Subject: New corded orbital jig saw

Hello,

We sell power tools to joiners, kitchen fitters and keen home users through builders' merchants. We need a corded orbital jig saw for straight cuts, curves and cut-outs in wood, plastic and sheet metal. We expect to sell 100,000 a year.

It runs on 220 to 240 V, 50 Hz, with a CEE 7/17 plug (two pins, no earth), and should draw at least 750 W. We want a stroke of at least 18 mm, a top speed of at least 2,500 strokes a minute, and a slow end of 1,000 or less for metal. It must get through a 60 mm board. The orbital action needs several strengths, including none.

Blades are the common T-shank: 6.3 mm wide, 8.9 mm over the lugs, 0.9 to 1.5 mm thick. Users must be able to change them without tools. The saw must make bevel cuts at any angle up to 45 degrees to either side, and help the user to cut strips parallel to an edge. It must take a 35 mm vacuum hose. People also work in dim rooms and lose sight of the line under sawdust. They make long cuts and complain of tired fingers and of shaking.

With cord, plug and accessories it should weigh no more than 2.8 kg. Without the blade and the loose cord it must fit a case space of 300 x 240 x 100 mm. Users lean on the handle, or push, with up to 100 N. Blades jam, and saws fall off benches; neither may wreck the tool. Expect fine dust and air of 0 to 40 C. It has to meet EN 62841-1 and EN 62841-2-11, and EN 55014-1 for radio interference.

Our factory moulds plastics, presses and welds sheet, casts light metals, machines, grinds, heat treats, paints and assembles. Our suppliers cover forgings, extrusions, powder metal, rubber, springs, motors, electronics and standard parts.

Regards,
Product manager, power tools

## Design

## What the brief settles

A plug without earth means double insulation: no metal that a hand can reach may depend on one layer. I choose an 850 W motor, which draws 850 / 230 = 3.7 A. With about 300 W lost, 550 W at 24,900 rpm is 0.21 N·m.

The worst drive load is a jammed blade. The gear below turns 0.21 N·m into 1.75 N·m at the crank. I allow nearly three times that, 5 N·m, which is 5 / 0.011 = 450 N in the blade at mid-stroke. This leaves out the spinning rotor's momentum and the higher force near the ends of the stroke; both must be worked out before release.

## Motor, handle and stroke

| Choice | Option | Result |
|---|---|---|
| Layout | **Motor lying, closed handle above** | About 215 mm high |
| | Motor upright, handle above | 25 under the body + 150 rotor + 45 for fingers + 43 handle = 263 mm; limit 240 |
| | Motor lying, held by its body | About 215 mm round; too thick for a hand |
| Stroke | **Crank roller in a cross yoke** | Tips the plunger sideways with 5 N·m; guides 58 mm apart take 86 N each |
| | Connecting rod, 33 mm | 450 x tan 19.5° = 159 N sideways, and its pin needs the place of a guide |

One helical pair, 7 and 58 teeth, gives 24,900 x 7 / 58 = 3,005 strokes a minute. A crank radius of 11 mm gives a stroke of 22 mm. The rotor's front bearing and the gear's axle sit in one aluminium bracket, so a single casting holds their centre distance of 26.27 mm. The crank pin is weakest at the gear's face, where it is 5.03 mm thick: 450 N x 5.5 mm / 12.5 mm³ = 198 MPa, a third of the roughly 600 MPa at which the steel's core yields. The corner there is drawn sharp, so notch stress and fatigue are still to be calculated; if they come out too high, it needs a radius, and the gear's hole a chamfer to clear it.

Plunger, yoke and chuck weigh about 90 g by estimate and shake with 0.09 x 0.011 x 315² = 98 N. An eccentric opposite the crank drives two plates, estimated at 112 g, through 5.5 mm each way. They return 61 N, nearly two thirds.

## A swing that can be turned off

A cam on the gear lowers a plate by 0.7 mm each turn. The plate rocks a lever whose roller pushes the blade's back forward. The arms are 26 and 7.4 mm, which gives 2.5 mm, or 2.6 once the lever's slope is counted. A shaft with an off-centre neck limits the lever's return, so its knob selects 0, 0.5, 2.1 or 2.6 mm.

## Gripping every shank

A screw on the shank would need a tool. A plain bayonet would leave a 0.9 mm shank loose by 0.7 mm in a 1.6 mm slot. So a twist collar does two jobs: its floor carries the blade's lugs, and a cam in its bore drives a pin against the shank. The cam rises 0.85 mm over 52° at 7.5 mm radius, a slope of 7°, which holds itself at a friction of about 0.12 or more.

The blade is 132 mm long. At the top of the stroke its last tooth is still 68 mm below the sole.

## Tilting the sole

The tilt line lies 3 mm above the work face. A 6 mm hinge pin there would touch the work, so a curved saddle of 24 mm radius slides in a hollow seat in the housing. Two M5 screws clamp it between the seat and a curved plate.

A 100 N push across the top of the handle, about 205 mm from the tilt line, gives 100 x 0.205 = 20.5 N·m. A hand on the 3 mm key gives about 2 kN a screw. Friction on both faces then holds 2 x 2,000 x 0.15 x (0.022 + 0.024) = 28 N·m. Slid 2.5 mm forward, the saddle also takes a pin in notches every 15°.

## Air, sight and mains

The fan draws air through the motor. At an estimated 5 l/s, 300 W warms it by about 50 K. A slide sends some of this air to the cut, or shuts it off when a vacuum is connected. A lamp and a line laser light the cut, and a slider locks the trigger for long cuts.

The commutator stands 8.5 mm from the rear bearing, on an insulating liner. The triac sits in the incoming air: 3.2 W x 17 K/W puts its heat sink 54 K above that air. A capacitor and two chokes suppress radio noise. Ribs past both ends of the stator are meant to hold it in a fall.

## Pieces and processes

At 100,000 a year, tools for net shapes pay, and machining is kept for fits.

| Pieces | Material | Process and what it asks |
|---|---|---|
| Housing halves, fan, knob, cord clamp | PA6-GF30 | Moulded; 2.5 mm housing wall, draft, ribs along the pull |
| Grips; cord sleeve | TPE | Grips moulded over the halves; sleeve moulded |
| Trigger, speed wheel | PA6 | Moulded, cored out |
| Blower slide, shutter, lock slider | Acetal | Moulded; springy hooks |
| Light button, laser holder | ABS | Moulded |
| Shoe, dust adapter | PP | Moulded; windows under hooks |
| Bracket, sole | Aluminium A380 | Die cast; seats and threads machined |
| Rotor shaft | 42CrMo4 | Turned, hobbed, hardened, ground; run-out behind the pinion |
| Gear, guides, chuck collar | Sintered steel | Pressed one way; gear hobbed and hardened, collar turned and hardened |
| Chuck sleeve | 42CrMo4 | Metal injection moulded |
| Axle, jaw pin | 100Cr6 | Headed, hardened; axle ground |
| Plunger, crank pin and roller, orbit shaft, guide roller | 16MnCr5 | Headed or turned, case hardened |
| Yoke, counterweights, lever, saddle, nut plate, parallel guide | DC01 | Stamped; the first three case hardened, the others zinc plated |
| Orbit plate, clamp plate | C45 | Blanked, hardened |
| Blade, finger guard, springs | Spring steel | Blanked and ground; bent; coiled |
| Wiper; speed board | Felt; FR4 | Punched; etched and soldered |

Bought: wound armature and stator, brushes, 608 and 607 ball bearings, needle bearing, trigger switch, triac, suppressors, lamp, laser, cord with plug, pins, rivets and screws.

## Putting it together

1. Press the fan, armature and bearings on the shaft; balance the rotor.
2. Build the bracket with axle, orbit plate, counterweights and gear. Screw the pinion into mesh, slide the stator over, and add the plunger with its guides and chuck.
3. Lay the shutter, orbit shaft, lever and brushes in the left half. Hold the brushes back and lay the drive in.
4. Add the nut plate, guard, controls, lamps and cord; wire them.
5. Close with ten screws. Fit the knob, then the sole, clamp plate and shoe.
6. Test insulation, current and stroke rate.

## Check against the brief

| Target | Verdict |
|---|---|
| 750 W or more, 220 to 240 V, CEE 7/17 | Met: 850 W at 230 V |
| Stroke 18 mm or more | Met: 22 mm |
| Top speed 2,500 or more | Met by gearing: 3,005 at the rated motor speed |
| Slow end 1,000 or less | To be tested; about 800 expected |
| 60 mm board | Met: teeth reach 68 mm |
| Several orbital strengths and none | Met: four settings |
| T-shanks of 0.9 to 1.5 mm, no tools | Sizes met: the slot is 1.6 mm wide, and the cam's 0.85 mm covers the 0.6 mm spread; the cam's grip is to be tested, and a flatter cam fitted if it slips |
| Any bevel to 45° each way | Angles met as drawn, and the chuck clears the thumb screws by 1.9 mm; the tight clearances are to be tested |
| Parallel strips; 35 mm hose | Met: guide supplied, and an adapter with a 35 mm socket |
| Dim rooms, sawdust on the line, tired fingers | Lamp, laser, blower and trigger lock fitted; to be tested in use |
| Less shaking | Met in part: 61 of 98 N cancelled |
| 2.8 kg | Met by estimate: 2.3 kg for the saw, about 2.5 with cord and accessories |
| 300 x 240 x 100 mm | Met: about 263 x 215 x 82 over the stored hex key |
| 100 N on the handle | Sole clamp not yet shown: 28 against 20.5 N·m when freshly tightened, but the plastic seat creeps, and the pull that remains has to be found; handle to be tested |
| Jammed blade, falls, dust, heat, EN standards | To be tested |

Trade-offs I accept:

- The housing wall is only 1.7 mm under the soft grip.
- With the orbit off, the blade runs straight but leans 1.4° into the cut.
- The dust mouth sits 32 mm behind the teeth.

More than a third of the plunger's shaking remains, and that stays open. Vibration at the handle must be measured and the buyer asked what level will do; heavier plates would cancel more.

One hazard I don't accept: at 45° with the sole slid back, the chuck passes close behind a thumb screw. Cuts at 45° belong in the notch, but nothing forces them there, and a struck screw can shatter. Wing heads 11 mm wide would leave only 0.4 mm, or 0.1 mm with the parallel guide fitted. So both screws have knurled steel heads 6.5 mm thick, which leave 1.9 mm either way. Play in the thread can take 0.23 x 16.9 / 4.75 = 0.8 mm of this, and I allow another 0.8 mm for the parts between screw and chuck. That leaves 0.3 mm, so the real tolerances must be added up before any saw is sold. The cast bridge that holds each screw ends 2 mm behind the guide's slot, 2.1 mm from the chuck; with 3.8 mm of metal there, only 0.8 mm would be left. The price is that slim heads are harder to turn than wings.

design.py (build123d, millimetres) builds the pieces and their assembly, and ends with product, the parts list, where each made piece names the folder of its shop programs. Its other words: bodies: what moves as one, the first standing still; joins: how the copies of a body hold; joints: a tree, each at 0 in the pose drawn; after: joints that move first; holds_by: the pair that keeps a setting, or hand, or load; lifted: off the floor for this move; stops: copies that meet at the end of a range; loops: pins that close a linkage; couples: gears, screws, belts and cables; followers: pushed along until they touch; springs: their two ends; cables: drawn only; order: each copy with the way it comes from, and how far; show: about six seconds of the product at work; along: threaded on before the wire is fixed; beside: lies by the product; bends: pressed aside as the other moves; carries: the load of its use; yearly: how many are made in a year; spec: the ratings, loads, sizes and flows of such a product; turn: leaves its place by turning. Part 1 of 3:

FILE: design.py
"""Corded orbital jig saw, 230 V 850 W. The blade end is at x = 0, the knob is on the left side (-y)."""
from bisect import bisect
from functools import cache
from itertools import accumulate
from math import acos, asin, atan, atan2, copysign, cos, degrees, dist, hypot, pi, radians, sin, sqrt, tan

from build123d import *


SIDE = Plane.XZ  # the parting plane of the housing; depths run from it toward -y
WALL, DRAFT = 2.5, 1.5
TIGHT, K5 = 0.03, 0.006  # holes for pressed pins are this much under size, bearing seats on the shaft this much over
PLAY, STOCK = 0.3, 0.1  # stamped slots are this much wider than what runs in them; grinding stock

# Motor: universal, 24,900 rpm
MOTOR_Z = 84
SHAFT_X, SHAFT_END, SHAFT_D = 38, 188.5, 11.2  # so stiff that the rotor runs well below its whirling speed
FAN_SEAT, SHAFT_COLLAR = 9.8, 12  # fan and armature are pressed up to the collar
FRONT_BEARING_X, REAR_BEARING_X, BEARING_SEAT = 58, 181.5, 21.992  # 608 and 607
FAN_X, FAN_D, FAN_W, FAN_BLADES = 66.5, 54, 10.5, 20
STACK_X, STACK_L, STATOR_D, STATOR_FLATS, COIL_L = 102, 45, 58, 54, 10
STATOR_BACK, POLE_GAP = 5, 18  # the cooling air passes between the two poles
LEDGES, LEDGE_L = (-8, 0, 8), 8  # in each half, three ribs reach this far past the stack's ends and hold it in a fall
BRUSH_X, COMMUTATOR_D, HOLDER_FROM, HOLDER_TO = 168, 23, 13, 31
COMMUTATOR_X, LINER_D, LINER_OUT = (161, 173), 13.2, 6  # double insulation: the armature's liner runs this far past winding and commutator

# Gear and crank: 58 / 7 gives 3,000 strokes a minute of 22 mm
MODULE, HELIX, PINION_TEETH, GEAR_TEETH, SHIFT, BACKLASH = 0.7, 30, 7, 58, 0.4, 0.06  # the right-handed pinion thrusts the gear against its washer
FACE_MODULE = MODULE / cos(radians(HELIX))
AXLE_Z = MOTOR_Z + FACE_MODULE * (PINION_TEETH + GEAR_TEETH) / 2
PINION_D, GEAR_D = (FACE_MODULE * count + 2 * MODULE * (1 + shift) for count, shift in ((PINION_TEETH, SHIFT), (GEAR_TEETH, -SHIFT)))
PINION_L, RELIEF_D, RELIEF_L, RUN_OUT = 11, 4.4, 2.5, 8  # behind the pinion the shaft swells as the hob runs out
AXLE_X, AXLE_L, AXLE_GROOVE = 37, 27, (0.9, 1.8)  # the depth to which the axle is pressed sets the gear's end float
GEAR_X, GEAR_W, ECCENTRIC_W, CAM_W = 39.4, 6.6, 5.3, 2.2
NEEDLE_BORE, NEEDLE_SEAT = 11.985, 10.4  # 12 N6, for an HK0810
NEEDLE_BEARING_BORE = 8  # shaft diameter, inside the needles
NEEDLE_BEARING_OD = 12  # outside diameter, once pressed in
NEEDLE_BEARING_L = 10  # width
NEEDLE_BEARING_NEEDLE = 1.5  # needle diameter
NEEDLE_BEARING_N = 15  # needles
NEEDLE_BEARING_WALL = 0.5  # cup wall
CRANK, ECCENTRIC, ECCENTRIC_D, CAM, CAM_D = 11, 5.5, 26, 0.35, 14
CRANK_PIN = [(5.96, 5.1), (7.4, 2.8), (5.03, 6.4)]  # diameter and length: roller seat, collar, shank
ROLLER_D, ROLLER_BORE, ROLLER_W = 10, 6, 5
BRACKET_X, BRACKET_T, BRACKET_HALF, PIN_BOSS = 54, 3.5, 18, 8.8
GUIDE_PINS, PIN_SLOT = (68.5, 134), 4 + PLAY
BRACKET_Z, BRACKET_NECK = (GUIDE_PINS[0] - 5, AXLE_Z + 8), 8  # its foot and its shoulders lie without play between ledges of both halves
WEIGHT_X, WEIGHT_T, WEIGHTS = 46.15, 2.5, 2  # together 112 g, which cancel two thirds of the plunger's shaking
PLATE_X, PLATE_T, PLATE_FOOT = 51.4, 2, 3.5  # the orbit plate floats 0.2 between eccentric and thrust washer

# Plunger and chuck, at the middle of the down stroke
PLUNGER_X, PLUNGER_Z, PLUNGER_L, PLUNGER_D, GUIDE_BORE = 27, 33.8, 122, 8.96, 9
FLAT, YOKE_SEAT = 1.9, (66, 86)  # the flat carries the yoke and keeps the blade square; round the yoke the rod stays unground
SLOT_W, SLOT_L, CHUCK_PIN_Z, CHUCK_PIN_D = 1.6, 10.6, 13.5, 2.5  # T-shank: 6.3 wide, 8.9 over the lugs, 0.9 to 1.5 thick
SLOT_WALL = -0.6  # the jaw pin presses the shank against this wall
JAW_Z, JAW_NOSE, JAW_SHANK, JAW_HEAD, JAW_TRAVEL = 6.2, 0.15, (2, 4.35), (2.5, 3), 0.9  # height in the collar, y of the nose, diameters and lengths
JAW_CAM = (52, 0.85)  # over this much of its turn the collar lets the jaw pin back so far
YOKE_T, YOKE_R, YOKE_GAP, YOKE_DEEP, YOKE_L = 2, 1, 10.08, 7.4, 34
UPPER_GUIDE_Z, UPPER_GUIDE, LOWER_GUIDE_Z, LOWER_GUIDE = 140, (14, 28, 9), 82, (14, 16, 8)
PEG_DEEP, SWING, GUIDE_SPRING_X, WAVE_GAP = 7, 1.4, 7.2, 0.7  # a wave washer keeps the upper guide against the left half
WIPER_Z, WIPER_D, WIPER_T = 65.5, 15, 3  # a felt ring keeps the grease in and the dust out
COLLAR_Z, COLLAR_D, COLLAR_H, COLLAR_BORE, COLLAR_FLOOR, COLLAR_TWIST = 31, 19.5, 9.8, 15, 2, 80
KNURL_AT, KNURL_PITCH, KNURL_COUNT = 220, 9, 7  # three knurled patches
SLEEVE_D, SLEEVE_TOP, SLEEVE_FLANGE = 12, 19, (5.7, 7.5)  # heights above the collar's underside
COLLAR_PLAY = 0.2  # round the sleeve's flange
GATE_FLAT = 7.2  # a flat on the sleeve's flange keeps the gate's scar off the collar
SNAP_GROOVE, SNAP_W = (15.7, 7.5, 8.6), 1.3  # snap ring SB 15: diameter, from, to, and its section, which passes between collar and sleeve
COIL_R, COIL_WIRE, COIL_PITCH, COIL_TURNS, COIL_LEG, COIL_BEND = 6.5, 0.8, 0.85, 3, 0.3, 1.6

# Orbit: 0, 0.5, 2.1 or 2.6 mm at the roller; the knob stands at the largest. At 0 the lever stays forward, and the blade leans by SWING into the cut
KNOB_AT, KNOB_D, KNOB_FACE, KNOB_ANGLE, KNOB_STEP, DETENT_R = (56.5, 51.5), 24, 28.5, 60, 40, 8
ORBIT_SHAFT, JOURNAL_D, END_D = (-13, 25.8, 35), 6, 4.5  # depths of its right end, shoulder and left end; the lever's spring passes the thin end
NECK_D, NECK_OFF, NECK_HALF, NECK_ANGLE, KNOB_SEAT, KNOB_FLAT, STOP_ANGLE = 3.5, 1, 7, 60, 5, 1.5, 150
PIVOT, PIVOT_D, PIVOT_L = (44, 38), 3, 24  # two diameters behind the housing's front; close in the left half, and slips into the right one
LEVER_T, LEVER_R, LEVER_HALF, LEVER_TILT = 1.5, 1, 6.5, 7.3
LEVER_TOP = KNOB_AT[1] - NECK_D / 2 + NECK_OFF * sin(radians(KNOB_ANGLE + NECK_ANGLE)) - PLAY
LEVER_FRONT, LEVER_BACK, LEVER_TAIL, TAIL_HALF = 39.5, 51, 60, 3.7
LEVER_CHEEK = [(LEVER_FRONT, 45, 2), (37, 42, 3), (37, 34, 3), (LEVER_FRONT, 30, 3), (LEVER_FRONT, 17, 4), (30, 17, 4.9), (30, 7, 4.9), (43, 7, 10), (LEVER_BACK, 20, 16)]
GUIDE_ROLLER, GUIDE_ROLLER_D, GUIDE_ROLLER_W, GROOVE_D, GROOVE_W, GUIDE_ROLLER_BORE = (35, 12), 11, 9.6, 8, 1.85, 4.2
LEVER_SPRING_Z = 37

# Coil springs: wire, outside, active coils, free length, fitted length
SPRINGS = {"guide": (0.7, 6, 6, 16.5, PLUNGER_X - LOWER_GUIDE[0] / 2 - GUIDE_SPRING_X), "lever": (0.6, 5, 6, 15.5, LEVER_TOP - LEVER_T - LEVER_SPRING_Z),
           "lock": (0.45, 5, 14, 37, 28.5), "detent": (0.5, 3, 5, 6.4, 4.85)}

# Sole
SHOE_L, SHOE_HALF, SHOE_T, SHOE_RIM, SOLE_TOP, SOLE_FLOOR = 149, 37, 2, 6.5, 10, 7.5
SHOE_TAB = (114, SHOE_HALF + 0.6)  # a thumb catch on each side
BEVEL_Z, SADDLE_R, SADDLE_T, SADDLE_X, FLANGE_X = 3, 24, 2, (73, 128), (70, 136)
SOLE_SCREWS, SADDLE_SLOTS, BEVEL = (90, 113.7), ((92.5, 16), (115, 8)), 45
INDEX_X, INDEX_D, INDEX_L, INDEX_STEP, SOLE_SLIDE = 64.7, 2.5, 8, 15, 2.5  # slid back, as it stands, the sole tilts; slid forward, a notch takes the index pin
INDEX_R, INDEX_HEAD, INDEX_FOOT = SADDLE_R - SADDLE_T / 2, (4.4, 1.5), 22.5  # the halves trap the pin by its head
RIVET_Y, RIVET_EDGE = 28, 4.5  # the saddle's rivets stand 1.5 diameters from each edge of its flanges
FLANGE_ROOT, FLANGE_HALF = RIVET_Y - RIVET_EDGE, RIVET_Y + RIVET_EDGE
RIVETS = [(x, y) for x in (FLANGE_X[0] + RIVET_EDGE, FLANGE_X[1] - RIVET_EDGE) for y in (-RIVET_Y, RIVET_Y)]
THUMB_X, THUMB_Y, BRIDGE_TOP, BAR_W, BAR_T = 9.6, 26, 14.5, 9, 2
CLAMP_X, CLAMP_HALF, CLAMP_T, NUT_X, NUT_Z, NUT_T = (78, 126), 7, 3, (81.5, 122), 29.5, 5
CHANNEL, CHANNEL_Z = [(50, 14.7), (68, 14.7), (68, 16.9), (92, 16.9), (SHOE_L, 17.3)], 4.5  # the dust adapter slides in from behind, until its wings meet the step
LIP_X, LIP_Y, LIP_Z = (72, 90), (13.2, 17.1), 8  # lips lie over its wings
HOOKS = [(x, way, y) for x, way in ((0, 1), (SHOE_L, -1)) for y in (-30, 30)]

# Controls
BUTTON, BUTTON_D, BUTTON_TRAVEL = Location((21.5, 0, 195.6), (0, -25, 0)), 16, 2.5  # on the sloping top of the head
WHEEL_AT, WHEEL_D, WHEEL_W = (52.5, 197.5), 28, 6
WHEEL_TURN, WHEEL_PEG_R = 115, 6.6  # a peg stops the wheel before the potentiometer's ends
BOARD_DEPTH, BOARD_T = 9, 1.6
BOARD = [(35, 185.5, 1), (61, 185.5, 1), (65, 176, 1), (77, 176, 1), (77, 201.5, 1), (60, 203.5, 1), (47, 203.5, 1), (35, 195, 1)]
BOARD_POSTS, TRIMMER_AT = [(37, 187.5), (70.5, 178.2)], (42, 192.5)
BOARD_PADS = {"LIVE": (74, 182), "MOTOR": (74, 190), "GATE": (74, 197.5)}
SINK, SINK_BASE, TRIAC_Y, TRIAC_TAB = (179.5, 196.5, 100.5, 113.5, 17.5), 2, -6, 1.3  # x, x, z, z, half length: in the air that the tail's vents let in
TRIGGER_X, TRIGGER_HALF, TRIGGER_TOP, TRIGGER_FLOOR, TRIGGER_TRAVEL = (67.5, 112), 7, 169, 157, 6
FINGER_Y, FINGER_Z = (-1.5, 1.3), 167  # lugs on the trigger's ends
SWITCH, STEM = (79, 111, 177, 193, 8), (88, 100, 3.5)  # x, x, z, z, half width
LOCK = [(41.5, 165.5, 2), (62, 174, 2), (57.5, 181.5, 2), (40.5, 175.5, 2)]
LOCK_IN, LOCK_LIP, LOCK_STOP, LOCK_OUT, LOCK_TRAVEL, LOCK_SPRING_AT = 2, 3.2, 8, 27, 5, (49, 173.8)
LOCK_SEAT = LOCK_TRAVEL - LOCK_IN
POSTS = [*((at, 3.2, BOARD_DEPTH) for at in BOARD_POSTS), (LOCK_SPRING_AT, 3.7, 19)]  # place, diameter, length
SLIDE_AT, SLIDE_FACE, SLIDE_TRAVEL, BARB = (83, 41.5), 22.5, 4, 4.6
SHUTTER_X, SHUTTER_Z, SHUTTER_HALF, SHUTTER_FOOT, PORT_X, PORT_HALF = (71, 86), (44, 45.5), 8, 42.3, (72, 75.5), 5
NUB_X, NUB_RISE, NUB_H = 72.5, 0.9, 0.8  # a nub on the shutter's finger rides over a ridge between the two settings
NOZZLE = [(52.9, 24.4), (55.9, 24.4), (59, 28.1), (56, 28.1)]  # aimed under the guide roller, at the cut
SUPPLY, FUSE, CAPACITOR = (131, 157, 174, 190, 7), (169, 177.5, 161.5, 169.5, 2), (189, 207, 118, 125.5, 6.75)
CHOKES, CHOKE_D, CHOKE_DEPTH = [(BRUSH_X, MOTOR_Z + s * (HOLDER_FROM + HOLDER_TO) / 2) for s in (1, -1)], 5, (5.05, 19.05)
LASER_X, LED_X, LAMP_Z = 7.9, 14.8, 70.7
LASER_HOLDER = (4.1, 5, 65.6, 69.4)  # half length, half width, from, to
GUARD_X, GUARD_Z, GUARD_WIRE, GUARD_R, GUARD_END, GUARD_LEAN = 2.6, (19.5, 70), 2, 2.75, 11, 4
GUARD = Pos(GUARD_X, 0, GUARD_Z[1]) * Rot(0, GUARD_LEAN, 0) * Pos(0, 0, -GUARD_Z[1])  # it leans forward about its ends
CORD_AT, CORD_RISE, SLEEVE_TWIST, CORD_D = (213.7, 161.5), 10, 30, 6.7
SLEEVE_NECK, SLEEVE_FLAT = 13, 5.5  # flats keep the sleeve from turning
CORD_CLAMP_X, CORD_CLAMP_Z, CORD_CLAMP_T, CORD_SCREWS = 190, 159, 4.4, (-8.5, 8.5)
KEY_FROM, KEY_ANGLE, KEY_L, KEY_SHORT, KEY_AF = (-24, -24.5, 2.7), 15, 64, 37, 3
SCREWS = [(16.5, 170), (84, 200.5), (122, 175), (168, 179), (193, 134), (196, 84), (141, 37), (67, 31.2), (85.5, 110), (13, 113)]
SCREW_SEAT, SPIGOT_FLOAT = 6.5, 1.3  # the right half's holes for screws and spigots are this much longer than wide

# Accessories
BLADE_L, BLADE_T, TOOTH_PITCH, TOOTH_FROM, TOOTH_COUNT, TOOTH_BEVEL, BEVEL_L = 132, 1.2, 4, 23, 26, 60, 2.6
BACK_FROM, BACK_THIN, BACK_W = 21, 0.2, 2.8  # each side is ground thinner toward the back, so that the blade runs free in its kerf
RULE_L, FENCE_X, FENCE_Z, FENCE_FLAT, FENCE_END, FENCE_FLARE, RULE_R = 196, 22, (12, 23), 26, 6, 30, 2
TICKS = [(RULE_L - 12 - 5 * k, 3 if k % 2 else 5.5) for k in range(31)]
HOSE_D, SOCKET_L, CONE_END, ADAPTER_L, ADAPTER_WALL, SPOUT_Z, SPOUT_H = 35, 38, 80, 158, 1.8, 4.5, 10.3  # takes a 35 mm vacuum hose
WING_X, WING_Z, WING_HALF, MOUTH_SLANT = (128, 145), (5.5, 7.7), 15.7, 20
CATCH_X, CATCH_Z = 85.3, 2.9  # a tooth under the spout drops in before the sole's rear crosspiece

# Flowing bodies of the housing, row by row: one edge (x, z), the other edge (x, z), half width, fullness at each edge
COLUMN = [(3, 70, 66, 70, 31, 2.2, 2.4), (3, 108, 66, 108, 33.5, 2.2, 2.2), (3.5, 134, 66, 140, 33, 2.2, 1.9), (4.5, 145, 66, 162, 31.5, 2.2, 1.9),
          (9, 160, 63, 174, 20, 2.2, 2), (14, 168, 58, 181, 13, 2.2, 2)]
COLUMN_SIDE = 29.5
GROOVES = [(17, 108, 110.5), (9.5, 115, 116.6), (17, 121, 126), (9.5, 129.4, 131), (17, 134.5, 138)]  # round the front: to x, from z, to z
HEAD = [(10, 143, 58, 160, 19, 2.7, 2.3), (7.5, 160, 68, 184, 20.5, 2.7, 2.3), (8, 180, 71, 206, 18.5, 2.7, 2.3), (8.5, 186.5, 68, 213, 16.5, 2.7, 2.3),
        (11.5, 191, 62, 214.5, 12, 2.7, 2.4)]
HANDLE = [(34, 192, 42, 162, 16.5, 2.8, 2.8), (66, 209, 68, 163, 18.5, 2.7, 2.8), (100, 207, 100, 163.5, 17.5, 2.4, 2.8), (119, 204.5, 117, 164, 17.5, 2.4, 2.7),
          (133, 202.5, 130, 166.5, 17, 2.4, 2.5), (153, 198.5, 147, 165.5, 17, 2.4, 2.4), (173, 192, 161, 161, 17, 2.4, 2.4), (191, 182, 171, 154, 17, 2.5, 2.4),
          (203, 167, 175.5, 146, 17, 2.8, 2.4), (208, 148, 177, 138, 17, 3, 2.4), (212, 125, 176.5, 126, 17.5, 3.5, 2.4), (213, 106, 174, 112, 18, 4, 2.4),
          (212, 88, 174, 94, 17, 4, 2.4)]
FAN_CASE = [(48, 114, 48, 66, 28, 2.6, 3), (57, 119.5, 57, 56, 32.5, 2.6, 3), (64, 120, 64, 50, 35.5, 2.6, 2.8), (86, 120, 86, 48, 35.5, 2.6, 2.5)]
BARREL = [(76, 118, 76, 50.5, 34, 2.1, 2.1), (116, 118, 116, 49.5, 34.5, 2.1, 2.1), (124, 119, 124, 48.5, 35.5, 2.1, 2.1), (148, 119, 148, 48.5, 35.5, 2.1, 2.1),
          (166, 115, 166, 53, 32, 2.1, 2.1)]
TAIL = [(149, 112, 149, 56, 31, 2.6, 2.6), (157, 117, 157, 51, 36, 3.2, 3.2), (190, 116, 190, 51.5, 36, 3.6, 3.6), (201, 113, 201, 54.5, 33, 3.6, 3.6),
        (207, 105, 207, 62, 25, 3.4, 3.4)]
FOOT = [(150, 106, 201, 106, 31, 2.6, 3.4), (155, 117, 205, 117, 23, 2.6, 3.2), (161, 124, 201, 125, 13.5, 2.6, 3)]
CORD_BOSS = [(191, 170, 195, 146, 13, 2, 2), (205, 172, 209, 149, 12.5, 2, 2), (212, 171.5, 215.5, 151.5, 10.5, 2, 2)]
# Faceted bodies: side outline, half width, facets; their edges are left sharp
NOSE = ([(-2, 63), (24, 63), (24, 106), (4, 106), (-2, 98)], 24.5, [((-2, 0, 0), (-1, -0.14, 0)), ((1, -21, 0), (-0.4, -1, 0)), ((1, -21, 95), (-0.6, -0.6, 0.45))])
GEAR_CASE = ([(9, 63), (62, 63), (62, 107), (9, 107)], 31.8, [((16.5, -31.8, 0), (-1, -0.8, 0))])
WEDGE = ([(38.5, 25), (86, 25), (93, 48), (93, 70), (35.5, 70)], 31, [((0, -11.4, 25), (0, -1, -0.47)), ((38.5, -11.4, 25), (-1, -0.5, -0.05))])
SLIDE_PAD = ([(66, 35, 4), (90, 35, 4), (92, 60, 4), (66, 60, 4)], SLIDE_FACE, [])
PEDESTAL = ([(78, 25, 3), (146, 25, 4), (165, 56, 3), (128, 56, 3), (120, 42, 3), (78, 42, 3)], 12.5, [])
KEEL = ([(150, 47), (186, 47), (191, 59), (150, 59)], 9, [])
PANEL = ([(80, 61), (156, 61), (156, 106), (80, 106)], 36.3, [((0, -36.3, 97), (0, -0.7, 0.7)), ((0, -36.3, 70), (0, -0.7, -0.7))])
GRIP = [(22, 171, 1), (82, 194.5, 12), (140, 189, 150), (174, 175.5, 20), (183.5, 165.5, 1), (188.5, 172, 6), (186, 188, 6), (180, 220, 3), (69, 220, 3),
        (67, 207, 12), (22, 187, 1)]
GRIP_SUNK, GRIP_PROUD = 0.8, 0.7
GRIP_PADS = [[(25.5, 176, 1), (62, 191, 1), (62, 199, 1), (25.5, 184.5, 1)], [(99, 196.5, 1), (117, 195, 1), (124, 203, 1), (108, 205, 1)],
             [(125, 194, 1), (141, 192, 1), (148, 198.5, 1), (133, 201, 1)], [(150, 189.5, 1), (160, 186.5, 1), (167, 192.5, 1), (157, 195.5, 1)]]
VENT_X, VENT_PITCH, VENT_COUNT, VENT_Z, VENT_ROW = 166, 3.4, 8, 86, 9


# ---------------------------------------------------------------- outlines and lofts
def outline(points, plane=Plane.XY):
    """A closed wire through corners (u, v) or (u, v, radius)."""
    spots, runs = [Vector(*p[:2]) for p in points], []
    for k, point in enumerate(points):
        at, radius = spots[k], point[2] if len(point) > 2 else 0
        back, ahead = (spots[k - 1] - at).normalized(), (spots[(k + 1) % len(spots)] - at).normalized()
        half = radians(back.get_angle(ahead)) / 2
        middle = at + (back + ahead).normalized() * (radius / sin(half) - radius) if radius else at
        runs.append([plane.from_local_coords(p) for p in (at + back * (radius / tan(half)), middle, at + ahead * (radius / tan(half)))])
    arcs = [Edge.make_three_point_arc(*run) for run in runs if run[0] != run[2]]
    lines = [Edge.make_line(a[2], b[0]) for a, b in zip(runs, runs[1:] + runs[:1]) if a[2] != b[0]]
    return Wire(lines + arcs)


def inset(points, by):
    """The corners of an outline whose sides have moved in."""
    spots, moved = [Vector(*p[:2]) for p in points], []
    way = copysign(1, sum(a.cross(b).Z for a, b in zip(spots, spots[1:] + spots[:1])))
    for k, point in enumerate(points):
        a, b = (spots[k] - spots[k - 1]).normalized(), (spots[(k + 1) % len(spots)] - spots[k]).normalized()
        at = spots[k] + Vector(0, 0, way).cross(a + b) * (by / (1 + a.dot(b)))
        moved.append((at.X, at.Y, *(r - by * copysign(1, way * a.cross(b).Z) for r in point[2:])))
    return moved

def taper(points, start, end, draft=1.0, plane=Plane.XY):
    """The outline at start, drawn to end with its sides leaning in by the draft."""
    far = inset(points, abs(end - start) * tan(radians(draft)))
    return Solid.make_loft([outline(points, plane.offset(start)), outline(far, plane.offset(end))], ruled=True)


def peg(at, d, start, end, draft=0.5, plane=Plane.XY):
    """A round of d at start, drawn to end with that draft."""
    base = Plane(plane.from_local_coords((*at, start)), plane.x_dir, plane.z_dir * copysign(1, end - start))
    high = abs(end - start)
    return Solid.make_cone(d / 2, d / 2 - high * tan(radians(draft)), high, base) if draft else Solid.make_cylinder(d / 2, high, base)

def rect(u0, u1, v0, v1, *radius):
    return [(u0, v0, *radius), (u1, v0, *radius), (u1, v1, *radius), (u0, v1, *radius)]


def mirrored(half):
    """An outline that is symmetric about its first axis, from one half of it."""
    return half + [(p[0], -p[1], *p[2:]) for p in half[::-1] if p[1]]


def both_sides(half):
    """The same about its second axis."""
    return half + [(-p[0], *p[1:]) for p in half[::-1]]


def polar(radius, angle, centre=(0, 0)):
    return centre[0] + radius * cos(radians(angle)), centre[1] + radius * sin(radians(angle))


def hexagon(flats):
    return [polar(flats / sqrt(3), a) for a in range(0, 360, 60)]


def oval(row, start, lean):
    """Half an oval from (ax, az) round to (bx, bz), w deep toward -y; 2 is an ellipse and 5 nearly square, at each end."""
    ax, az, bx, bz, w, full_a, full_b = row
    a, b = Vector(ax, -start, az), Vector(bx, -start, bz)
    half, slope = (a - b) / 2, tan(radians(DRAFT))
    deep = (Vector(0, -1, 0) + Vector(0, 1, 0).cross(half.normalized()) * lean) * (w - start)
    fine = []
    for k in range(201):
        turn = k * pi / 200
        power = 2 / (full_a if k < 100 else full_b)
        rise = sin(turn) ** power if 0 < k < 200 else 0
        fine.append(b + half + half * (1 - min(slope * w / half.length, 0.5) * rise) * copysign(abs(cos(turn)) ** power, cos(turn)) + deep * rise)
    run = [0, *accumulate((q - p).length for p, q in zip(fine, fine[1:]))]
    spots = [(bisect(run, s := run[-1] * k / 14) - 1, s) for k in range(1, 14)]
    points = [a, *(fine[i] + (fine[i + 1] - fine[i]) * ((s - run[i]) / (run[i + 1] - run[i])) for i, s in spots), b]
    ways = [(deep.normalized() * way - half.normalized() * slope).normalized() * (run[-1] / 14) for way in (1, -1)]
    return Wire([Edge.make_spline(points, ways, parameters=list(range(15)), scale=False), Edge.make_line(b, a)])


def evenly(rows, count):
    """Rows at even steps, on curves that pass through the given ones and never overshoot them."""
    steps = [max(dist(a[:2], b[:2]), dist(a[2:4], b[2:4]), abs(a[4] - b[4])) for a, b in zip(rows, rows[1:])]
    rates = [[(v - u) / h for u, v in zip(a, b)] for a, b, h in zip(rows, rows[1:], steps)]
    slopes = [rates[0], *([2 * p * q / (p + q) if p * q > 0 else 0 for p, q in zip(a, b)] for a, b in zip(rates, rates[1:])), rates[-1]]
    run, out = [0, *accumulate(steps)], []
    for i in range(count):
        k = min(bisect(run, s := i * run[-1] / (count - 1)), len(steps)) - 1
        h, t = steps[k], (s - run[k]) / steps[k]
        out.append([(1 + 2 * t) * (1 - t) ** 2 * a + t * (1 - t) ** 2 * h * p + t * t * (3 - 2 * t) * b + t * t * (t - 1) * h * q
                    for a, b, p, q in zip(rows[k], rows[k + 1], slopes[k], slopes[k + 1])])
    return out


def flowing(rows, wall=0.0, count=20, flat=None):
    """The left half of a smooth body through rows, or what lies a wall inside it; flat planes its side off at that depth."""
    rows, laid = evenly(rows, count), []
    for k, row in enumerate(rows):
        a, b = Vector(*row[:2]), Vector(*row[2:4])
        before, after = rows[max(k - 1, 0)], rows[min(k + 1, count - 1)]
        across, steps = (b - a).normalized(), [Vector(*after[i:i + 2]) - Vector(*before[i:i + 2]) for i in (0, 2)]
        along = Vector(-across.Y, across.X) * copysign(1, across.cross(steps[0] + steps[1]).Z)
        ahead = (steps[0] + steps[1]).dot(along) / 2
        slopes = steps[0].dot(across) / ahead, -steps[1].dot(across) / ahead, (before[4] - after[4]) / ahead
        shift = along * (wall * max(1 - 4 * k / count, 0) - wall * max(1 - 4 * (count - 1 - k) / count, 0))  # the ends move in too
        mean = sum(slopes) / 3
        thick = [wall * hypot(1, s) + shift.dot(along) * s for s in slopes]
        a, b = a + across * thick[0] + shift, b - across * thick[1] + shift
        lean = tan(radians(DRAFT)) * (1 - 2 * k / (count - 1)) * copysign(1, across.cross(along).Z)
        laid.append(oval((a.X, a.Y, b.X, b.Y, row[4] - thick[2], *row[5:]), -1 if wall else 0, lean))
    solid = Solid.make_loft(laid)
    return solid.cut(taper(rect(-50, 300, 0, 250), flat - wall, 60, 0, SIDE)) if flat else solid


def faceted(corners, depth, facets=(), wall=0.0):
    """The left half of a block with that side outline, sliced by facets (point, outward normal), or what lies a wall inside it."""
    solid = taper(inset(corners, wall), -1 if wall else 0, depth - wall, DRAFT, SIDE)
    for point, normal in facets:
        solid = solid.split(Plane(point, z_dir=normal).offset(-wall), Keep.BOTTOM)
    return solid


def along_x(x, z, y=0):
    return Plane((x, y, z), (0, 1, 0), (1, 0, 0)).location


def along_y(at, y=0):
    """Its own z points to the left side, -y."""
    return Plane((at[0], y, at[1]), (1, 0, 0), (0, -1, 0)).location


def turned(points):
    """A round piece about z, from its half section (radius, z)."""
    with BuildPart() as piece:
        with BuildSketch(Plane.XZ):
            add(Face(outline(points)))
        revolve(axis=Axis.Z)
    return piece.part.solid()


def tube(outer, inner, length):
    return turned(rect(inner / 2, outer / 2, 0, length))


def teeth(count, shift):
    """The section of a helical involute wheel with a tooth on +x."""
    pitch, angle = FACE_MODULE * count / 2, atan(tan(radians(20)) / cos(radians(HELIX)))
    base, root, tip = pitch * cos(angle), pitch + MODULE * (shift - 1.25), pitch + MODULE * (shift + 1)
    inv = lambda a: tan(a) - a
    thick = (FACE_MODULE * pi / 2 + 2 * MODULE * shift * tan(angle) - BACKLASH) / (2 * pitch) + inv(angle)
    low = max(base, root)
    flank = [(r := low + (tip - low) * f, degrees(thick - inv(acos(base / r)))) for f in (0, 0.45, 1)]
    edges = []
    for k in range(count):
        at = lambda r, a: polar(r, 360 * k / count + a)
        for side in (-1, 1):
            edges.append(Edge.make_three_point_arc(*(at(r, side * a) for r, a in flank)))
            if root < base:
                edges.append(Edge.make_line(at(root, side * flank[0][1]), at(base, side * flank[0][1])))
        edges.append(Edge.make_line(at(tip, -flank[2][1]), at(tip, flank[2][1])))
        edges.append(Edge.make_three_point_arc(at(root, flank[0][1]), at(root, 180 / count), at(root, 360 / count - flank[0][1])))
    return Face(Wire(edges))


def twist(count, width):
    """How far the teeth wind round their wheel in that width."""
    return degrees(2 * width * tan(radians(HELIX)) / (FACE_MODULE * count))


# ---------------------------------------------------------------- housing
def rib(a, b, top=0.0, t=1.4):
    """A rib from a to b that rises from the wall to that depth."""
    out = Vector(a[1] - b[1], b[0] - a[0]).normalized() * (t / 2)
    return taper([(p[0] + s * out.X, p[1] + s * out.Y) for p, s in ((a, 1), (b, 1), (b, -1), (a, -1))], top, 40, -0.6, SIDE)


def boss(at, d, hole, top=0.0):
    return peg(at, d, top, 40, -0.6, SIDE).cut(peg(at, hole, top, 41, 0.55, SIDE))


def seat(points, depth):
    return taper(points, depth, -1.5, -0.6, SIDE)


def socket(at, d, depth, draft=0.6):
    return peg(at, d, depth, -1.5, -draft, SIDE)


def long_socket(at, d, depth):
    """Its length points at the pivot pin, so that the halves stay centred there though one shrinks more than the other."""
    toward = degrees(atan2(PIVOT[1] - at[1], PIVOT[0] - at[0]))
    return along_y(at) * Rot(0, 0, toward) * taper(slot(0, SPIGOT_FLOAT, d, True), depth, -1.5, -0.6)


def dent(points, depth):
    return taper(points, depth, 45, -1.5, SIDE)


def cradle(x0, x1, d, z=MOTOR_Z):
    return peg((0, z), d, x0, x1, 0, Plane.YZ)


def upright(x, d, z0, z1):
    return peg((x, 0), d, z0, z1, 0)


def partition(*points):
    """Ribs from point to point, up to the parting plane."""
    return [rib(a, b) for a, b in zip(points, points[1:])] + [peg(at, 1.6, 0, 40, -0.6, SIDE) for at in points[1:-1]]


def nest(x0, x1, z0, z1, half):
    """Two crossed ribs, and the seat in them that holds a box."""
    x, z = (x0 + x1) / 2, (z0 + z1) / 2
    return [rib((x0 - 2.5, z), (x1 + 2.5, z)), rib((x, z0 - 2.5), (x, z1 + 2.5))], seat(inset(rect(x0, x1, z0, z1), -0.05), half + 0.05)


def tooth(x, root, tip):
    """The section of the shutter's nub, or of the ridge that it rides over."""
    flank = abs(tip - root)
    return [(x - 0.6 - flank, root), (x + 0.6 + flank, root), (x + 0.6, tip), (x - 0.6, tip)]


@cache
def top_bodies(wall):
    return flowing(HEAD, wall, 24), flowing(HANDLE, wall, 30)


@cache
def shell_form(wall):
    """The left half of the housing as a solid, or the room in it."""
    with BuildPart() as form:
        add(flowing(COLUMN, wall, 20, COLUMN_SIDE))
        for solid in (*top_bodies(wall), *(flowing(rows, wall, 12) for rows in (FAN_CASE, BARREL, TAIL, FOOT, CORD_BOSS))):
            add(solid)
        for block in (NOSE, GEAR_CASE, WEDGE, PEDESTAL, KEEL, PANEL):
            add(faceted(*block, wall))
    return form.part


def grip_layer(points, wall):
    """What lies in that outline outside the handle's surface, taken a wall inside it."""
    return taper(points, -0.5, 26, -1, SIDE).cut(*top_bodies(wall))


def screw_wells():
    return [peg(at, 8, SCREW_SEAT, 45, -0.6, SIDE) for at in SCREWS]


@cache
def housing_skin(left):
    """A half with all that the mould's cavity forms."""
    with BuildPart() as skin:
        add(shell_form(0))
        add([taper(rect(16.5, 57, z - 2.3, z + 2.3), 31.4, 33.2, 35, SIDE) for z in (74.5, 86, 97.5)])  # ribs on the gear case
        add([taper(rect(157.5, 191, z - 4.8, z + 4.8, 2), 34, 36.9, 20, SIDE) for z in (VENT_Z - VENT_ROW, VENT_Z + VENT_ROW)])
        add(taper(rect(INDEX_X - 3.2, SADDLE_X[0] - SOLE_SLIDE, INDEX_FOOT, BEVEL_Z + INDEX_R), 0, 3.5, DRAFT, SIDE))  # holds the index pin
        if left:
            add([peg(KNOB_AT, 35, 10, KNOB_FACE + 2, DRAFT, SIDE), faceted(*SLIDE_PAD)])
        front = flowing(COLUMN, 0.7, 20)
        cuts = [taper(rect(-5, *band), -0.5, 40, -0.6, SIDE).cut(front) for band in GROOVES]
        cuts += [dent(rect(88, 150, 73.5, 93.5, 2), 35.8), dent([(22, 112, 2), (46, 112, 2), (46, 149, 2), (22, 141, 2)], COLUMN_SIDE - 0.4)]  # label panels
        cuts += [dent([(x, 29), (x + 13, 29), (x + 13 + h / 2, 29 + h), (x + h / 2, 29 + h)], 11.8) for x, h in ((91, 9), (109, 9), (128, 17))[:3 if left else 2]]
        cuts.append(dent([(65.5, 73, 0.5), (70.5, 71, 0.5), (70.5, 98, 0.5), (65.5, 98, 0.5)], 29))  # air outlet
        for row, depth in ((-2, 27.5), (0, 32.5), (2, 27.5)):  # air inlets
            z = VENT_Z + row * VENT_ROW
            cuts += [taper(rect(x - 0.85, x + 0.85, z - 2.4, z + 2.4, 0.6), depth, 38, -0.6, SIDE) for x in (VENT_X + k * VENT_PITCH for k in range(VENT_COUNT))]
        cuts += [dent(rect(160, 188, z - 2.3, z + 2.3, 0.5), 31) for z in (VENT_Z - VENT_ROW, VENT_Z + VENT_ROW)]
        add(cuts, mode=Mode.SUBTRACT)
        add(grip_layer(GRIP, GRIP_SUNK), mode=Mode.SUBTRACT)
        if left:
            settings = [KNOB_ANGLE + k * KNOB_STEP for k in range(4)]
            add(peg(KNOB_AT, KNOB_D + 1.5, KNOB_FACE, KNOB_FACE + 6, -55, SIDE) & peg(KNOB_AT, 34.5, 20, 40, -DRAFT, SIDE), mode=Mode.SUBTRACT)
            add([along_y(KNOB_AT) * Rot(0, 0, a) * taper(rect(13.3, 16, -0.5, 0.5), KNOB_FACE, 33, -1) for a in settings], mode=Mode.SUBTRACT)  # ticks
            add([peg(polar(DETENT_R, a, KNOB_AT), 3, KNOB_FACE + 0.2, KNOB_FACE - 0.8, 45, SIDE) for a in settings], mode=Mode.SUBTRACT)  # detents
            arc = Edge.make_three_point_arc(*(polar(DETENT_R, KNOB_ANGLE + STOP_ANGLE + k * 1.5 * KNOB_STEP) for k in range(3)))
            add(along_y(KNOB_AT, 1.3 - KNOB_FACE) * Solid.extrude(Face(Wire([arc]).offset_2d(1.55)), (0, 0, 3)), mode=Mode.SUBTRACT)  # groove for the knob's stop peg
        else:
            add(screw_wells(), mode=Mode.SUBTRACT)
    return skin.part

@cache
def housing_hollow(left):
    """All that the mould's core forms: the room, less its ribs and bosses, and the seats in these"""
    guide_back, guide_front = PLUNGER_X + LOWER_GUIDE[0] / 2, PLUNGER_X - LOWER_GUIDE[0] / 2
    ribs = [boss(at, 8, 3.25) if left else peg(at, 11.5, 0, 40, -0.6, SIDE) for at in SCREWS]
    seats = [] if left else [long_socket(at, d, depth) for at in SCREWS for d, depth in ((4.3, SCREW_SEAT + 0.5), (6.1, 1.8))]
    # plunger guides
    ribs += [boss((PLUNGER_X, UPPER_GUIDE_Z), 9, 4.22, UPPER_GUIDE[1] / 2 + (0 if left else WAVE_GAP)), rib((PLUNGER_X, 131), (PLUNGER_X, 136.5), 20), rib((PLUNGER_X, 143.5), (PLUNGER_X, 149), 20)]
    ribs += [rib((guide_front - 3, z), (guide_back + 2, z), 5.2, 2) for z in (LOWER_GUIDE_Z + s * (LOWER_GUIDE[2] / 2 + 1.2) for s in (-1, 1))]
    ribs += [rib((guide_front - 3, LOWER_GUIDE_Z), (guide_back + 2, LOWER_GUIDE_Z), LOWER_GUIDE[1] / 2 + 0.06, 3), rib((guide_back + 0.78, 76), (guide_back + 0.78, 88))]
    ribs += [rib((x, 76.5), (x, 87.5)) for x in (6.5, 11, guide_front - 3)]
    seats.append(cradle(GUIDE_SPRING_X, guide_front, 6.5, LOWER_GUIDE_Z))
    # the gear room holds 15 g of grease: its roof, its floor, and the wiper's pocket
    over_wiper = WIPER_Z + WIPER_T + 0.8
    ribs += [*partition((19.8, 168.7), (33, 168.7), (37, 157), (66, 157)), rib((37, 53.5), (59.5, 56)), rib((18, over_wiper), (37, over_wiper))]
    seats += [taper(rect(PLUNGER_X - 6.7, PLUNGER_X + 4.9, -4.9, 4.9, 4.8), 60, over_wiper + 1, 0), seat(rect(PLATE_X - 0.3, PLATE_X + PLATE_T + 0.3, 53, 57), PLATE_FOOT + 0.3)]
    # lamps and finger guard
    ribs.append(rib((19.3, LAMP_Z + 1), (19.3, 77)))  # keeps the wires off the plunger
    ribs += [rib((4, LAMP_Z + 0.5), (20, LAMP_Z + 0.5), 0, 3.4), peg((GUARD_X, GUARD_Z[1]), 6, 6, 40, -0.6, SIDE)]
    ribs += [rib((LASER_X + x, 64.5), (LASER_X + x, LAMP_Z), LASER_HOLDER[1] - 0.03) for x in (-2.8, 2.8)]  # they squeeze the flats of the laser's holder
    seats += [upright(LASER_X, 4, 60, 66), upright(LASER_X, 6.1, 64.5, LAMP_Z + 0.5), upright(LASER_X, 4, LAMP_Z, 75), upright(LED_X, 5.1, 60, LAMP_Z + 0.5),
              upright(LED_X, 5.9, LAMP_Z - 0.05, LAMP_Z + 1.05), upright(LED_X, 4, LAMP_Z, 75), socket((GUARD_X, GUARD_Z[1]), GUARD_WIRE + 0.05, GUARD_END + 0.1, 0),
              GUARD * seat(rect(-1.05, 1.05, 60, 66.5), GUARD_R + 1.05), GUARD * seat(rect(-1.2, 1.2, 65.6, 74), 6)]
    # bracket, bulkhead and air baffle
    back = BRACKET_X + BRACKET_T
    ribs += [rib((back + 1, 57), (back + 1, 120), 0, WALL), rib((79.5, 46), (79.5, 121))] + [rib((BRACKET_X - 2.2, z), (back + 1, z), 13, 2) for z in (67, 78, 103, 114)]
    ribs += [rib((BRACKET_X + 0.2, z), (x, z), 0, WALL) for x, z in ((back + 2, BRACKET_Z[0] - 1.2), (66, BRACKET_Z[1] + 1.2))]
    seats += [seat(rect(BRACKET_X, back, *BRACKET_Z), BRACKET_HALF + 0.05), seat(rect(BRACKET_X - 1, back, AXLE_Z, 125), BRACKET_NECK + 0.6), seat(rect(back - 1, BRACKET_X + 8.1, MOTOR_Z, 125), 1.7),
              cradle(back - 1, 66, 28.1), cradle(back - 1, 64.3, 15.1, AXLE_Z), cradle(back - 1, 64, 9.1, GUIDE_PINS[0]), cradle(77, 82, 44)]
    # motor
    ribs += [rib((x, 48), (x, 120)) for x in (STACK_X + 5, STACK_X + STACK_L - 5)] + [rib((STACK_X - LEDGE_L, MOTOR_Z + z), (STACK_X + STACK_L + LEDGE_L, MOTOR_Z + z), 23) for z in LEDGES]
    seats.append(cradle(STACK_X - 0.05, STACK_X + STACK_L + 0.05, STATOR_D + 0.1) & seat(rect(90, 160, 40, 130), STATOR_FLATS / 2 + 0.05))
    ribs += [rib((REAR_BEARING_X + 3, 70), (REAR_BEARING_X + 3, 98), 0, 3), rib((REAR_BEARING_X - 3, MOTOR_Z - 3), (REAR_BEARING_X + 13, MOTOR_Z - 3), 6.5)]
    seats.append(cradle(REAR_BEARING_X - 0.1, REAR_BEARING_X + 6.1, 19))
    holders = [(BRUSH_X - 6, BRUSH_X + 6, *sorted(MOTOR_Z + s * r for r in (HOLDER_FROM, HOLDER_TO)), 5) for s in (-1, 1)]
    for box in (*holders, SWITCH, SUPPLY, FUSE, CAPACITOR, (*NUT_X, NUT_Z, NUT_Z + NUT_T, CLAMP_HALF)):
        cross, hold = nest(*box)
        ribs, seats = ribs + cross, seats + [hold]
    seats += [cradle(BRUSH_X - 8, BRUSH_X + 8, COMMUTATOR_D + 1.6), seat(rect(BRUSH_X - 4.5, BRUSH_X + 4.5, MOTOR_Z - 14, MOTOR_Z + 14), 3.4)]
    # the heat sink is held by its four corners, and its channel is open to the air
    ribs += [rib((x, SINK[2] - 3), (x, SINK[3] + 2.5), SINK[4] - 3.5, 2.4) for x in SINK[:2]]
    seats.append(seat(inset(rect(*SINK[:4]), -0.05), SINK[4] + 0.05))
    # orbit lever and shaft
    ribs += [boss(PIVOT, 3 * PIVOT_D, 2, LEVER_HALF + 0.2), rib((PIVOT[0] - 2 * PIVOT_D, PIVOT[1]), (PIVOT[0] - 2, PIVOT[1]), LEVER_HALF + 0.2, 7.5)]
    ribs += [boss(KNOB_AT, 10, 5 if left else 4, NECK_HALF + 0.2), rib((53, LEVER_SPRING_Z + 0.5), (61, LEVER_SPRING_Z + 0.5), 0, 3.4)]
    seats += [socket(PIVOT, PIVOT_D + (0 if left else 0.1), PIVOT_L / 2 + 0.2, 0), socket(KNOB_AT, JOURNAL_D + 0.15, ORBIT_SHAFT[1] + 0.05) if left else socket(KNOB_AT, END_D + 0.15, 0.4 - ORBIT_SHAFT[0]),
              seat(rect(30, LEVER_BACK + 1, 20, LEVER_TOP + 2), LEVER_HALF + 0.2), upright(KNOB_AT[0], 5.3, LEVER_SPRING_Z, 42)]
    # blower: from the fan through the port, over the screw boss and under the spring's seat to the nozzle
    port_z = SHUTTER_Z[1] + 0.9
    ribs += [*partition((back + 1, 58), (64.3, port_z), (64.3, 41.8), (60.3, 37.8)), rib((64.3, port_z), (92, port_z)), rib((53.5, 26), (53.5, LEVER_SPRING_Z)), rib((69, 34), (90, 39.3))]
    seats += [seat(rect(*PORT_X, port_z - 1.5, port_z + 1.5), PORT_HALF), seat(NOZZLE, 4.5)]
    # seat of the saddle
    ribs.append(rib((INDEX_X - 3.2, NUT_Z - 1.5), (SADDLE_X[1] + 3, NUT_Z - 1.5), 0, 3))
    seats += [cradle(SADDLE_X[0] - SOLE_SLIDE - 0.02, SADDLE_X[1] + 0.02, 2 * SADDLE_R, BEVEL_Z), *(upright(x, 5.4, 20, NUT_Z + 1) for x in SOLE_SCREWS)]
    seats += [cradle(INDEX_X - 1, INDEX_X + INDEX_L, INDEX_D, BEVEL_Z + INDEX_R), cradle(INDEX_X - INDEX_HEAD[1] - 0.1, INDEX_X, INDEX_HEAD[0] + 0.1, BEVEL_Z + INDEX_R)]
    # controls
    ribs += [BUTTON * rib((-7, -12), (7, -12)), BUTTON * rib((0, -6.8), (0, -18.5)), rib((63.5, FINGER_Z - 1.2), (67.5, FINGER_Z - 1.2), 0, 2)]
    seats += [BUTTON * seat(rect(-4.05, 4.05, -16.05, -7.95), 4.05), BUTTON * seat(rect(-3.2, 3.2, -9, -5), 3.1), BUTTON * upright(0, BUTTON_D + 0.4, -4, 3),
              socket(WHEEL_AT, WHEEL_D + 1, WHEEL_W / 2 + 0.4), seat(rect(TRIGGER_X[0] - 0.3, TRIGGER_X[1] + 0.3, 148, TRIGGER_TOP + TRIGGER_TRAVEL + 0.3), TRIGGER_HALF + 0.3),
              seat(rect(STEM[0] - 0.5, STEM[1] + 0.5, TRIGGER_TOP, SWITCH[2] + 1), STEM[2] + 0.5)]
    # cord
    seats.append(Pos(CORD_AT[0], 0, CORD_AT[1]) * Rot(0, -CORD_RISE, 0) * (cradle(-6, 3, SLEEVE_NECK, 0) & seat(rect(-7, 4, -8, 8), SLEEVE_FLAT)))
    if left:
        ribs += [boss((CORD_CLAMP_X, CORD_CLAMP_Z + z), 6.5, 2.4) for z in CORD_SCREWS] + [rib((CORD_CLAMP_X, CORD_CLAMP_Z - 6), (CORD_CLAMP_X, CORD_CLAMP_Z + 6), 4, 2)]
        ribs += [taper(inset(LOCK, -1.8), LOCK_STOP, 40, -0.6, SIDE), peg(KNOB_AT, 37, KNOB_FACE - WALL, 40, -DRAFT, SIDE)]
        ribs += [rib(a, b, BOARD_DEPTH - 1.5) for a, b in (((32, 188), (41, 188)), ((37, 183.5), (37, 199)), ((70.5, 174), (70.5, 205)), ((70.5, 193), (79, 193)))]
        ribs += [rib((70, SHUTTER_FOOT - 0.9), (77.3, SHUTTER_FOOT - 0.9), SHUTTER_HALF), taper(tooth(NUB_X - SLIDE_TRAVEL / 2, port_z - 0.8, port_z - 0.8 - NUB_H), 16, 40, -0.6, SIDE)]
        seats += [seat(rect(SHUTTER_X[0] - SLIDE_TRAVEL - 0.5, 70, SHUTTER_FOOT, SHUTTER_Z[0] + 0.5), 19.5), *(socket(at, CHOKE_D + 0.05, CHOKE_DEPTH[1]) for at in CHOKES)]
        seats += [seat(inset(LOCK, -0.05), 26), seat(inset(BOARD, -0.03), BOARD_DEPTH + BOARD_T), socket(KNOB_AT, KNOB_SEAT + 0.2, KNOB_FACE + 1, 0),
                  seat(rect(SLIDE_AT[0] - 1.1 - SLIDE_TRAVEL, SLIDE_AT[0] + 1.1, SLIDE_AT[1] - 2.2, SLIDE_AT[1] + 2.2), SLIDE_FACE + 1)]
    else:
        ribs += [boss(WHEEL_AT, 8, 4.3, WHEEL_W / 2 + 0.3), peg(LOCK_SPRING_AT, 5.2, LOCK_SEAT, 40, -0.6, SIDE), rib((LOCK_SPRING_AT[0], 167), (LOCK_SPRING_AT[0], 181), LOCK_SEAT),
                 *(peg(at, d, 0, 40, -0.6, SIDE) for at, d, _ in POSTS),
                 *(rib(*(polar(r, s * (WHEEL_TURN + degrees(asin(2.7 / WHEEL_PEG_R))) - 90, WHEEL_AT) for r in (3.2, 18)), WHEEL_W / 2 + 0.3) for s in (-1, 1)),
                 rib((66.5, SHUTTER_Z[0] - 0.85), (87, SHUTTER_Z[0] - 0.85), PORT_HALF + 0.5), rib((66.5, sum(SHUTTER_Z) / 2), (87, sum(SHUTTER_Z) / 2), SHUTTER_HALF + 0.2, 3)]
    with BuildPart() as hollow:
        add(shell_form(WALL))
        if left:
            add([peg(KNOB_AT, 35 - 2 * WALL, 8, KNOB_FACE - 1, DRAFT, SIDE), faceted(*SLIDE_PAD, WALL)])
        add(ribs, mode=Mode.SUBTRACT)
        add(seats)
    return hollow.part


def housing_posts(left):
    """What stands past the parting plane: spigots that align the halves, or posts that hold the board down and guide the lock spring"""
    if left:
        return [peg(at, 6, 0, -1.5, 1, SIDE).cut(peg(at, 3.25, 0, -2, -0.55, SIDE)) for at in SCREWS]
    return [peg(at, d, 0, -long, 0.6, SIDE) for at, d, long in POSTS]


def housing_half(left):
    with BuildPart() as half:
        add(housing_skin(left))
        add(housing_hollow(left), mode=Mode.SUBTRACT)
        add(housing_posts(left))
    return half.part


def make_left_housing():
    return housing_half(True)


def make_right_housing():
    return housing_half(False).mirror(SIDE)


@cache
def grip_outside():
    """The head and handle with the grip's thickness on them, inside the grip's outline."""
    head, handle = top_bodies(-GRIP_PROUD)
    with BuildPart() as grip:
        add([head, handle])
        add(taper(GRIP, -0.5, 26, -1, SIDE), mode=Mode.INTERSECT)
        split(bisect_by=SIDE)
        add([grip_layer(pad, 0.1 - GRIP_PROUD / 2) for pad in GRIP_PADS], mode=Mode.SUBTRACT)
    return grip.part


@cache
def make_left_grip():
    with BuildPart() as grip:
        add(grip_outside())
        add(list(top_bodies(GRIP_SUNK)), mode=Mode.SUBTRACT)
    return grip.part


def make_right_grip():
    with BuildPart() as grip:
        add(make_left_grip())
        add(screw_wells(), mode=Mode.SUBTRACT)
    return grip.part.mirror(SIDE)


# ---------------------------------------------------------------- motor and gear
def make_rotor_shaft():
    """Knurled under the fan."""
    seat_from, seat_to, fan, armature, rear, end = (x - SHAFT_X for x in (FRONT_BEARING_X, FRONT_BEARING_X + 7, FAN_X + FAN_W, STACK_X - COIL_L - LINER_OUT, REAR_BEARING_X, SHAFT_END))
    tip, front, back, shoulder = PINION_D / 2, (8 + K5) / 2, (7 + K5) / 2, FAN_SEAT / 2 - 0.3
    with BuildPart() as shaft:
        relief = [(0, PINION_L), (RELIEF_D / 2, PINION_L), (RELIEF_D / 2, PINION_L + RELIEF_L), (tip, PINION_L + RUN_OUT)]
        add(turned([*relief, (tip, seat_from - 0.5), (front, seat_from), (front, seat_to), (shoulder, seat_to), (FAN_SEAT / 2, seat_to + 0.8), (FAN_SEAT / 2, fan), (SHAFT_COLLAR / 2, fan),
                    (SHAFT_COLLAR / 2, armature), (SHAFT_D / 2, armature), (SHAFT_D / 2, rear - 2), (shoulder, rear), (back, rear), (back, end - 0.5), (3, end), (0, end)]))
        add(Solid.extrude_linear_with_rotation(teeth(PINION_TEETH, SHIFT), (0, 0, 0), (0, 0, PINION_L), twist(PINION_TEETH, PINION_L)))
    return shaft.part


def make_fan(bore=FAN_SEAT - 0.1, draft=0.0):
    with BuildPart() as fan:
        add([peg((0, 0), FAN_D, 0, 1.8, 1), peg((0, 0), 15, 1, FAN_W, 1)])
        with PolarLocations(0, FAN_BLADES):
            add(taper(rect(15, FAN_D / 2 - 0.3, -0.7, 0.7), 1, FAN_W, 1))
        add(peg((0, 0), bore, 0, 11, -draft), mode=Mode.SUBTRACT)
    return fan.part


def make_armature():
    """On its shaft, with the fan, the commutator is skimmed and the rotor is balanced to G 2.5; the balancing cuts are left out"""
    front, back = (x - STACK_X for x in COMMUTATOR_X)
    with BuildPart() as armature:
        add(Pos(0, 0, -COIL_L - LINER_OUT) * tube(LINER_D, SHAFT_D - 0.04, COIL_L + back + 2 * LINER_OUT))
        add(turned([(LINER_D / 2, -COIL_L), (15.5, -COIL_L, 5), (15.5, 0), (17.5, 0), (17.5, STACK_L), (15.5, STACK_L), (15.5, STACK_L + COIL_L, 5), (9, STACK_L + COIL_L),
                    (9, front), (COMMUTATOR_D / 2, front), (COMMUTATOR_D / 2, back), (LINER_D / 2, back)]))
        with PolarLocations(17.5, 12):
            add(taper(rect(-1.5, 1, -1, 1), 0, STACK_L, 0), mode=Mode.SUBTRACT)  # winding slots
    return armature.part


def make_stator():
    with BuildPart() as stator:
        add(tube(STATOR_D, 36, STACK_L) & taper(rect(-STATOR_FLATS / 2, STATOR_FLATS / 2, -40, 40), 0, STACK_L, 0))
        inside = STATOR_FLATS / 2 - STATOR_BACK
        add(taper(rect(-inside, inside, -POLE_GAP / 2, POLE_GAP / 2, 2), 0, STACK_L, 0), mode=Mode.SUBTRACT)
        coil = Solid.revolve(Face(outline(rect(19, 26, -COIL_L, STACK_L + COIL_L, 3), Plane.XZ)), 100, Axis.Z)
        add([coil.rotate(Axis.Z, a) for a in (40, 220)])
    return stator.part

def make_brush_holder():
    with BuildPart() as holder:
        add(taper(rect(-6, 6, -5, 5), HOLDER_FROM, HOLDER_TO, 0))
        add(taper(rect(-4.05, 4.05, -2.55, 2.55), 0, HOLDER_TO - 1, 0), mode=Mode.SUBTRACT)
    return holder.part

def make_brush():
    with BuildPart() as brush:
        add(taper(rect(-4, 4, -2.5, 2.5), 10, 23, 0))
        add(cradle(-5, 5, COMMUTATOR_D + 0.02, 0), mode=Mode.SUBTRACT)
    return brush.part
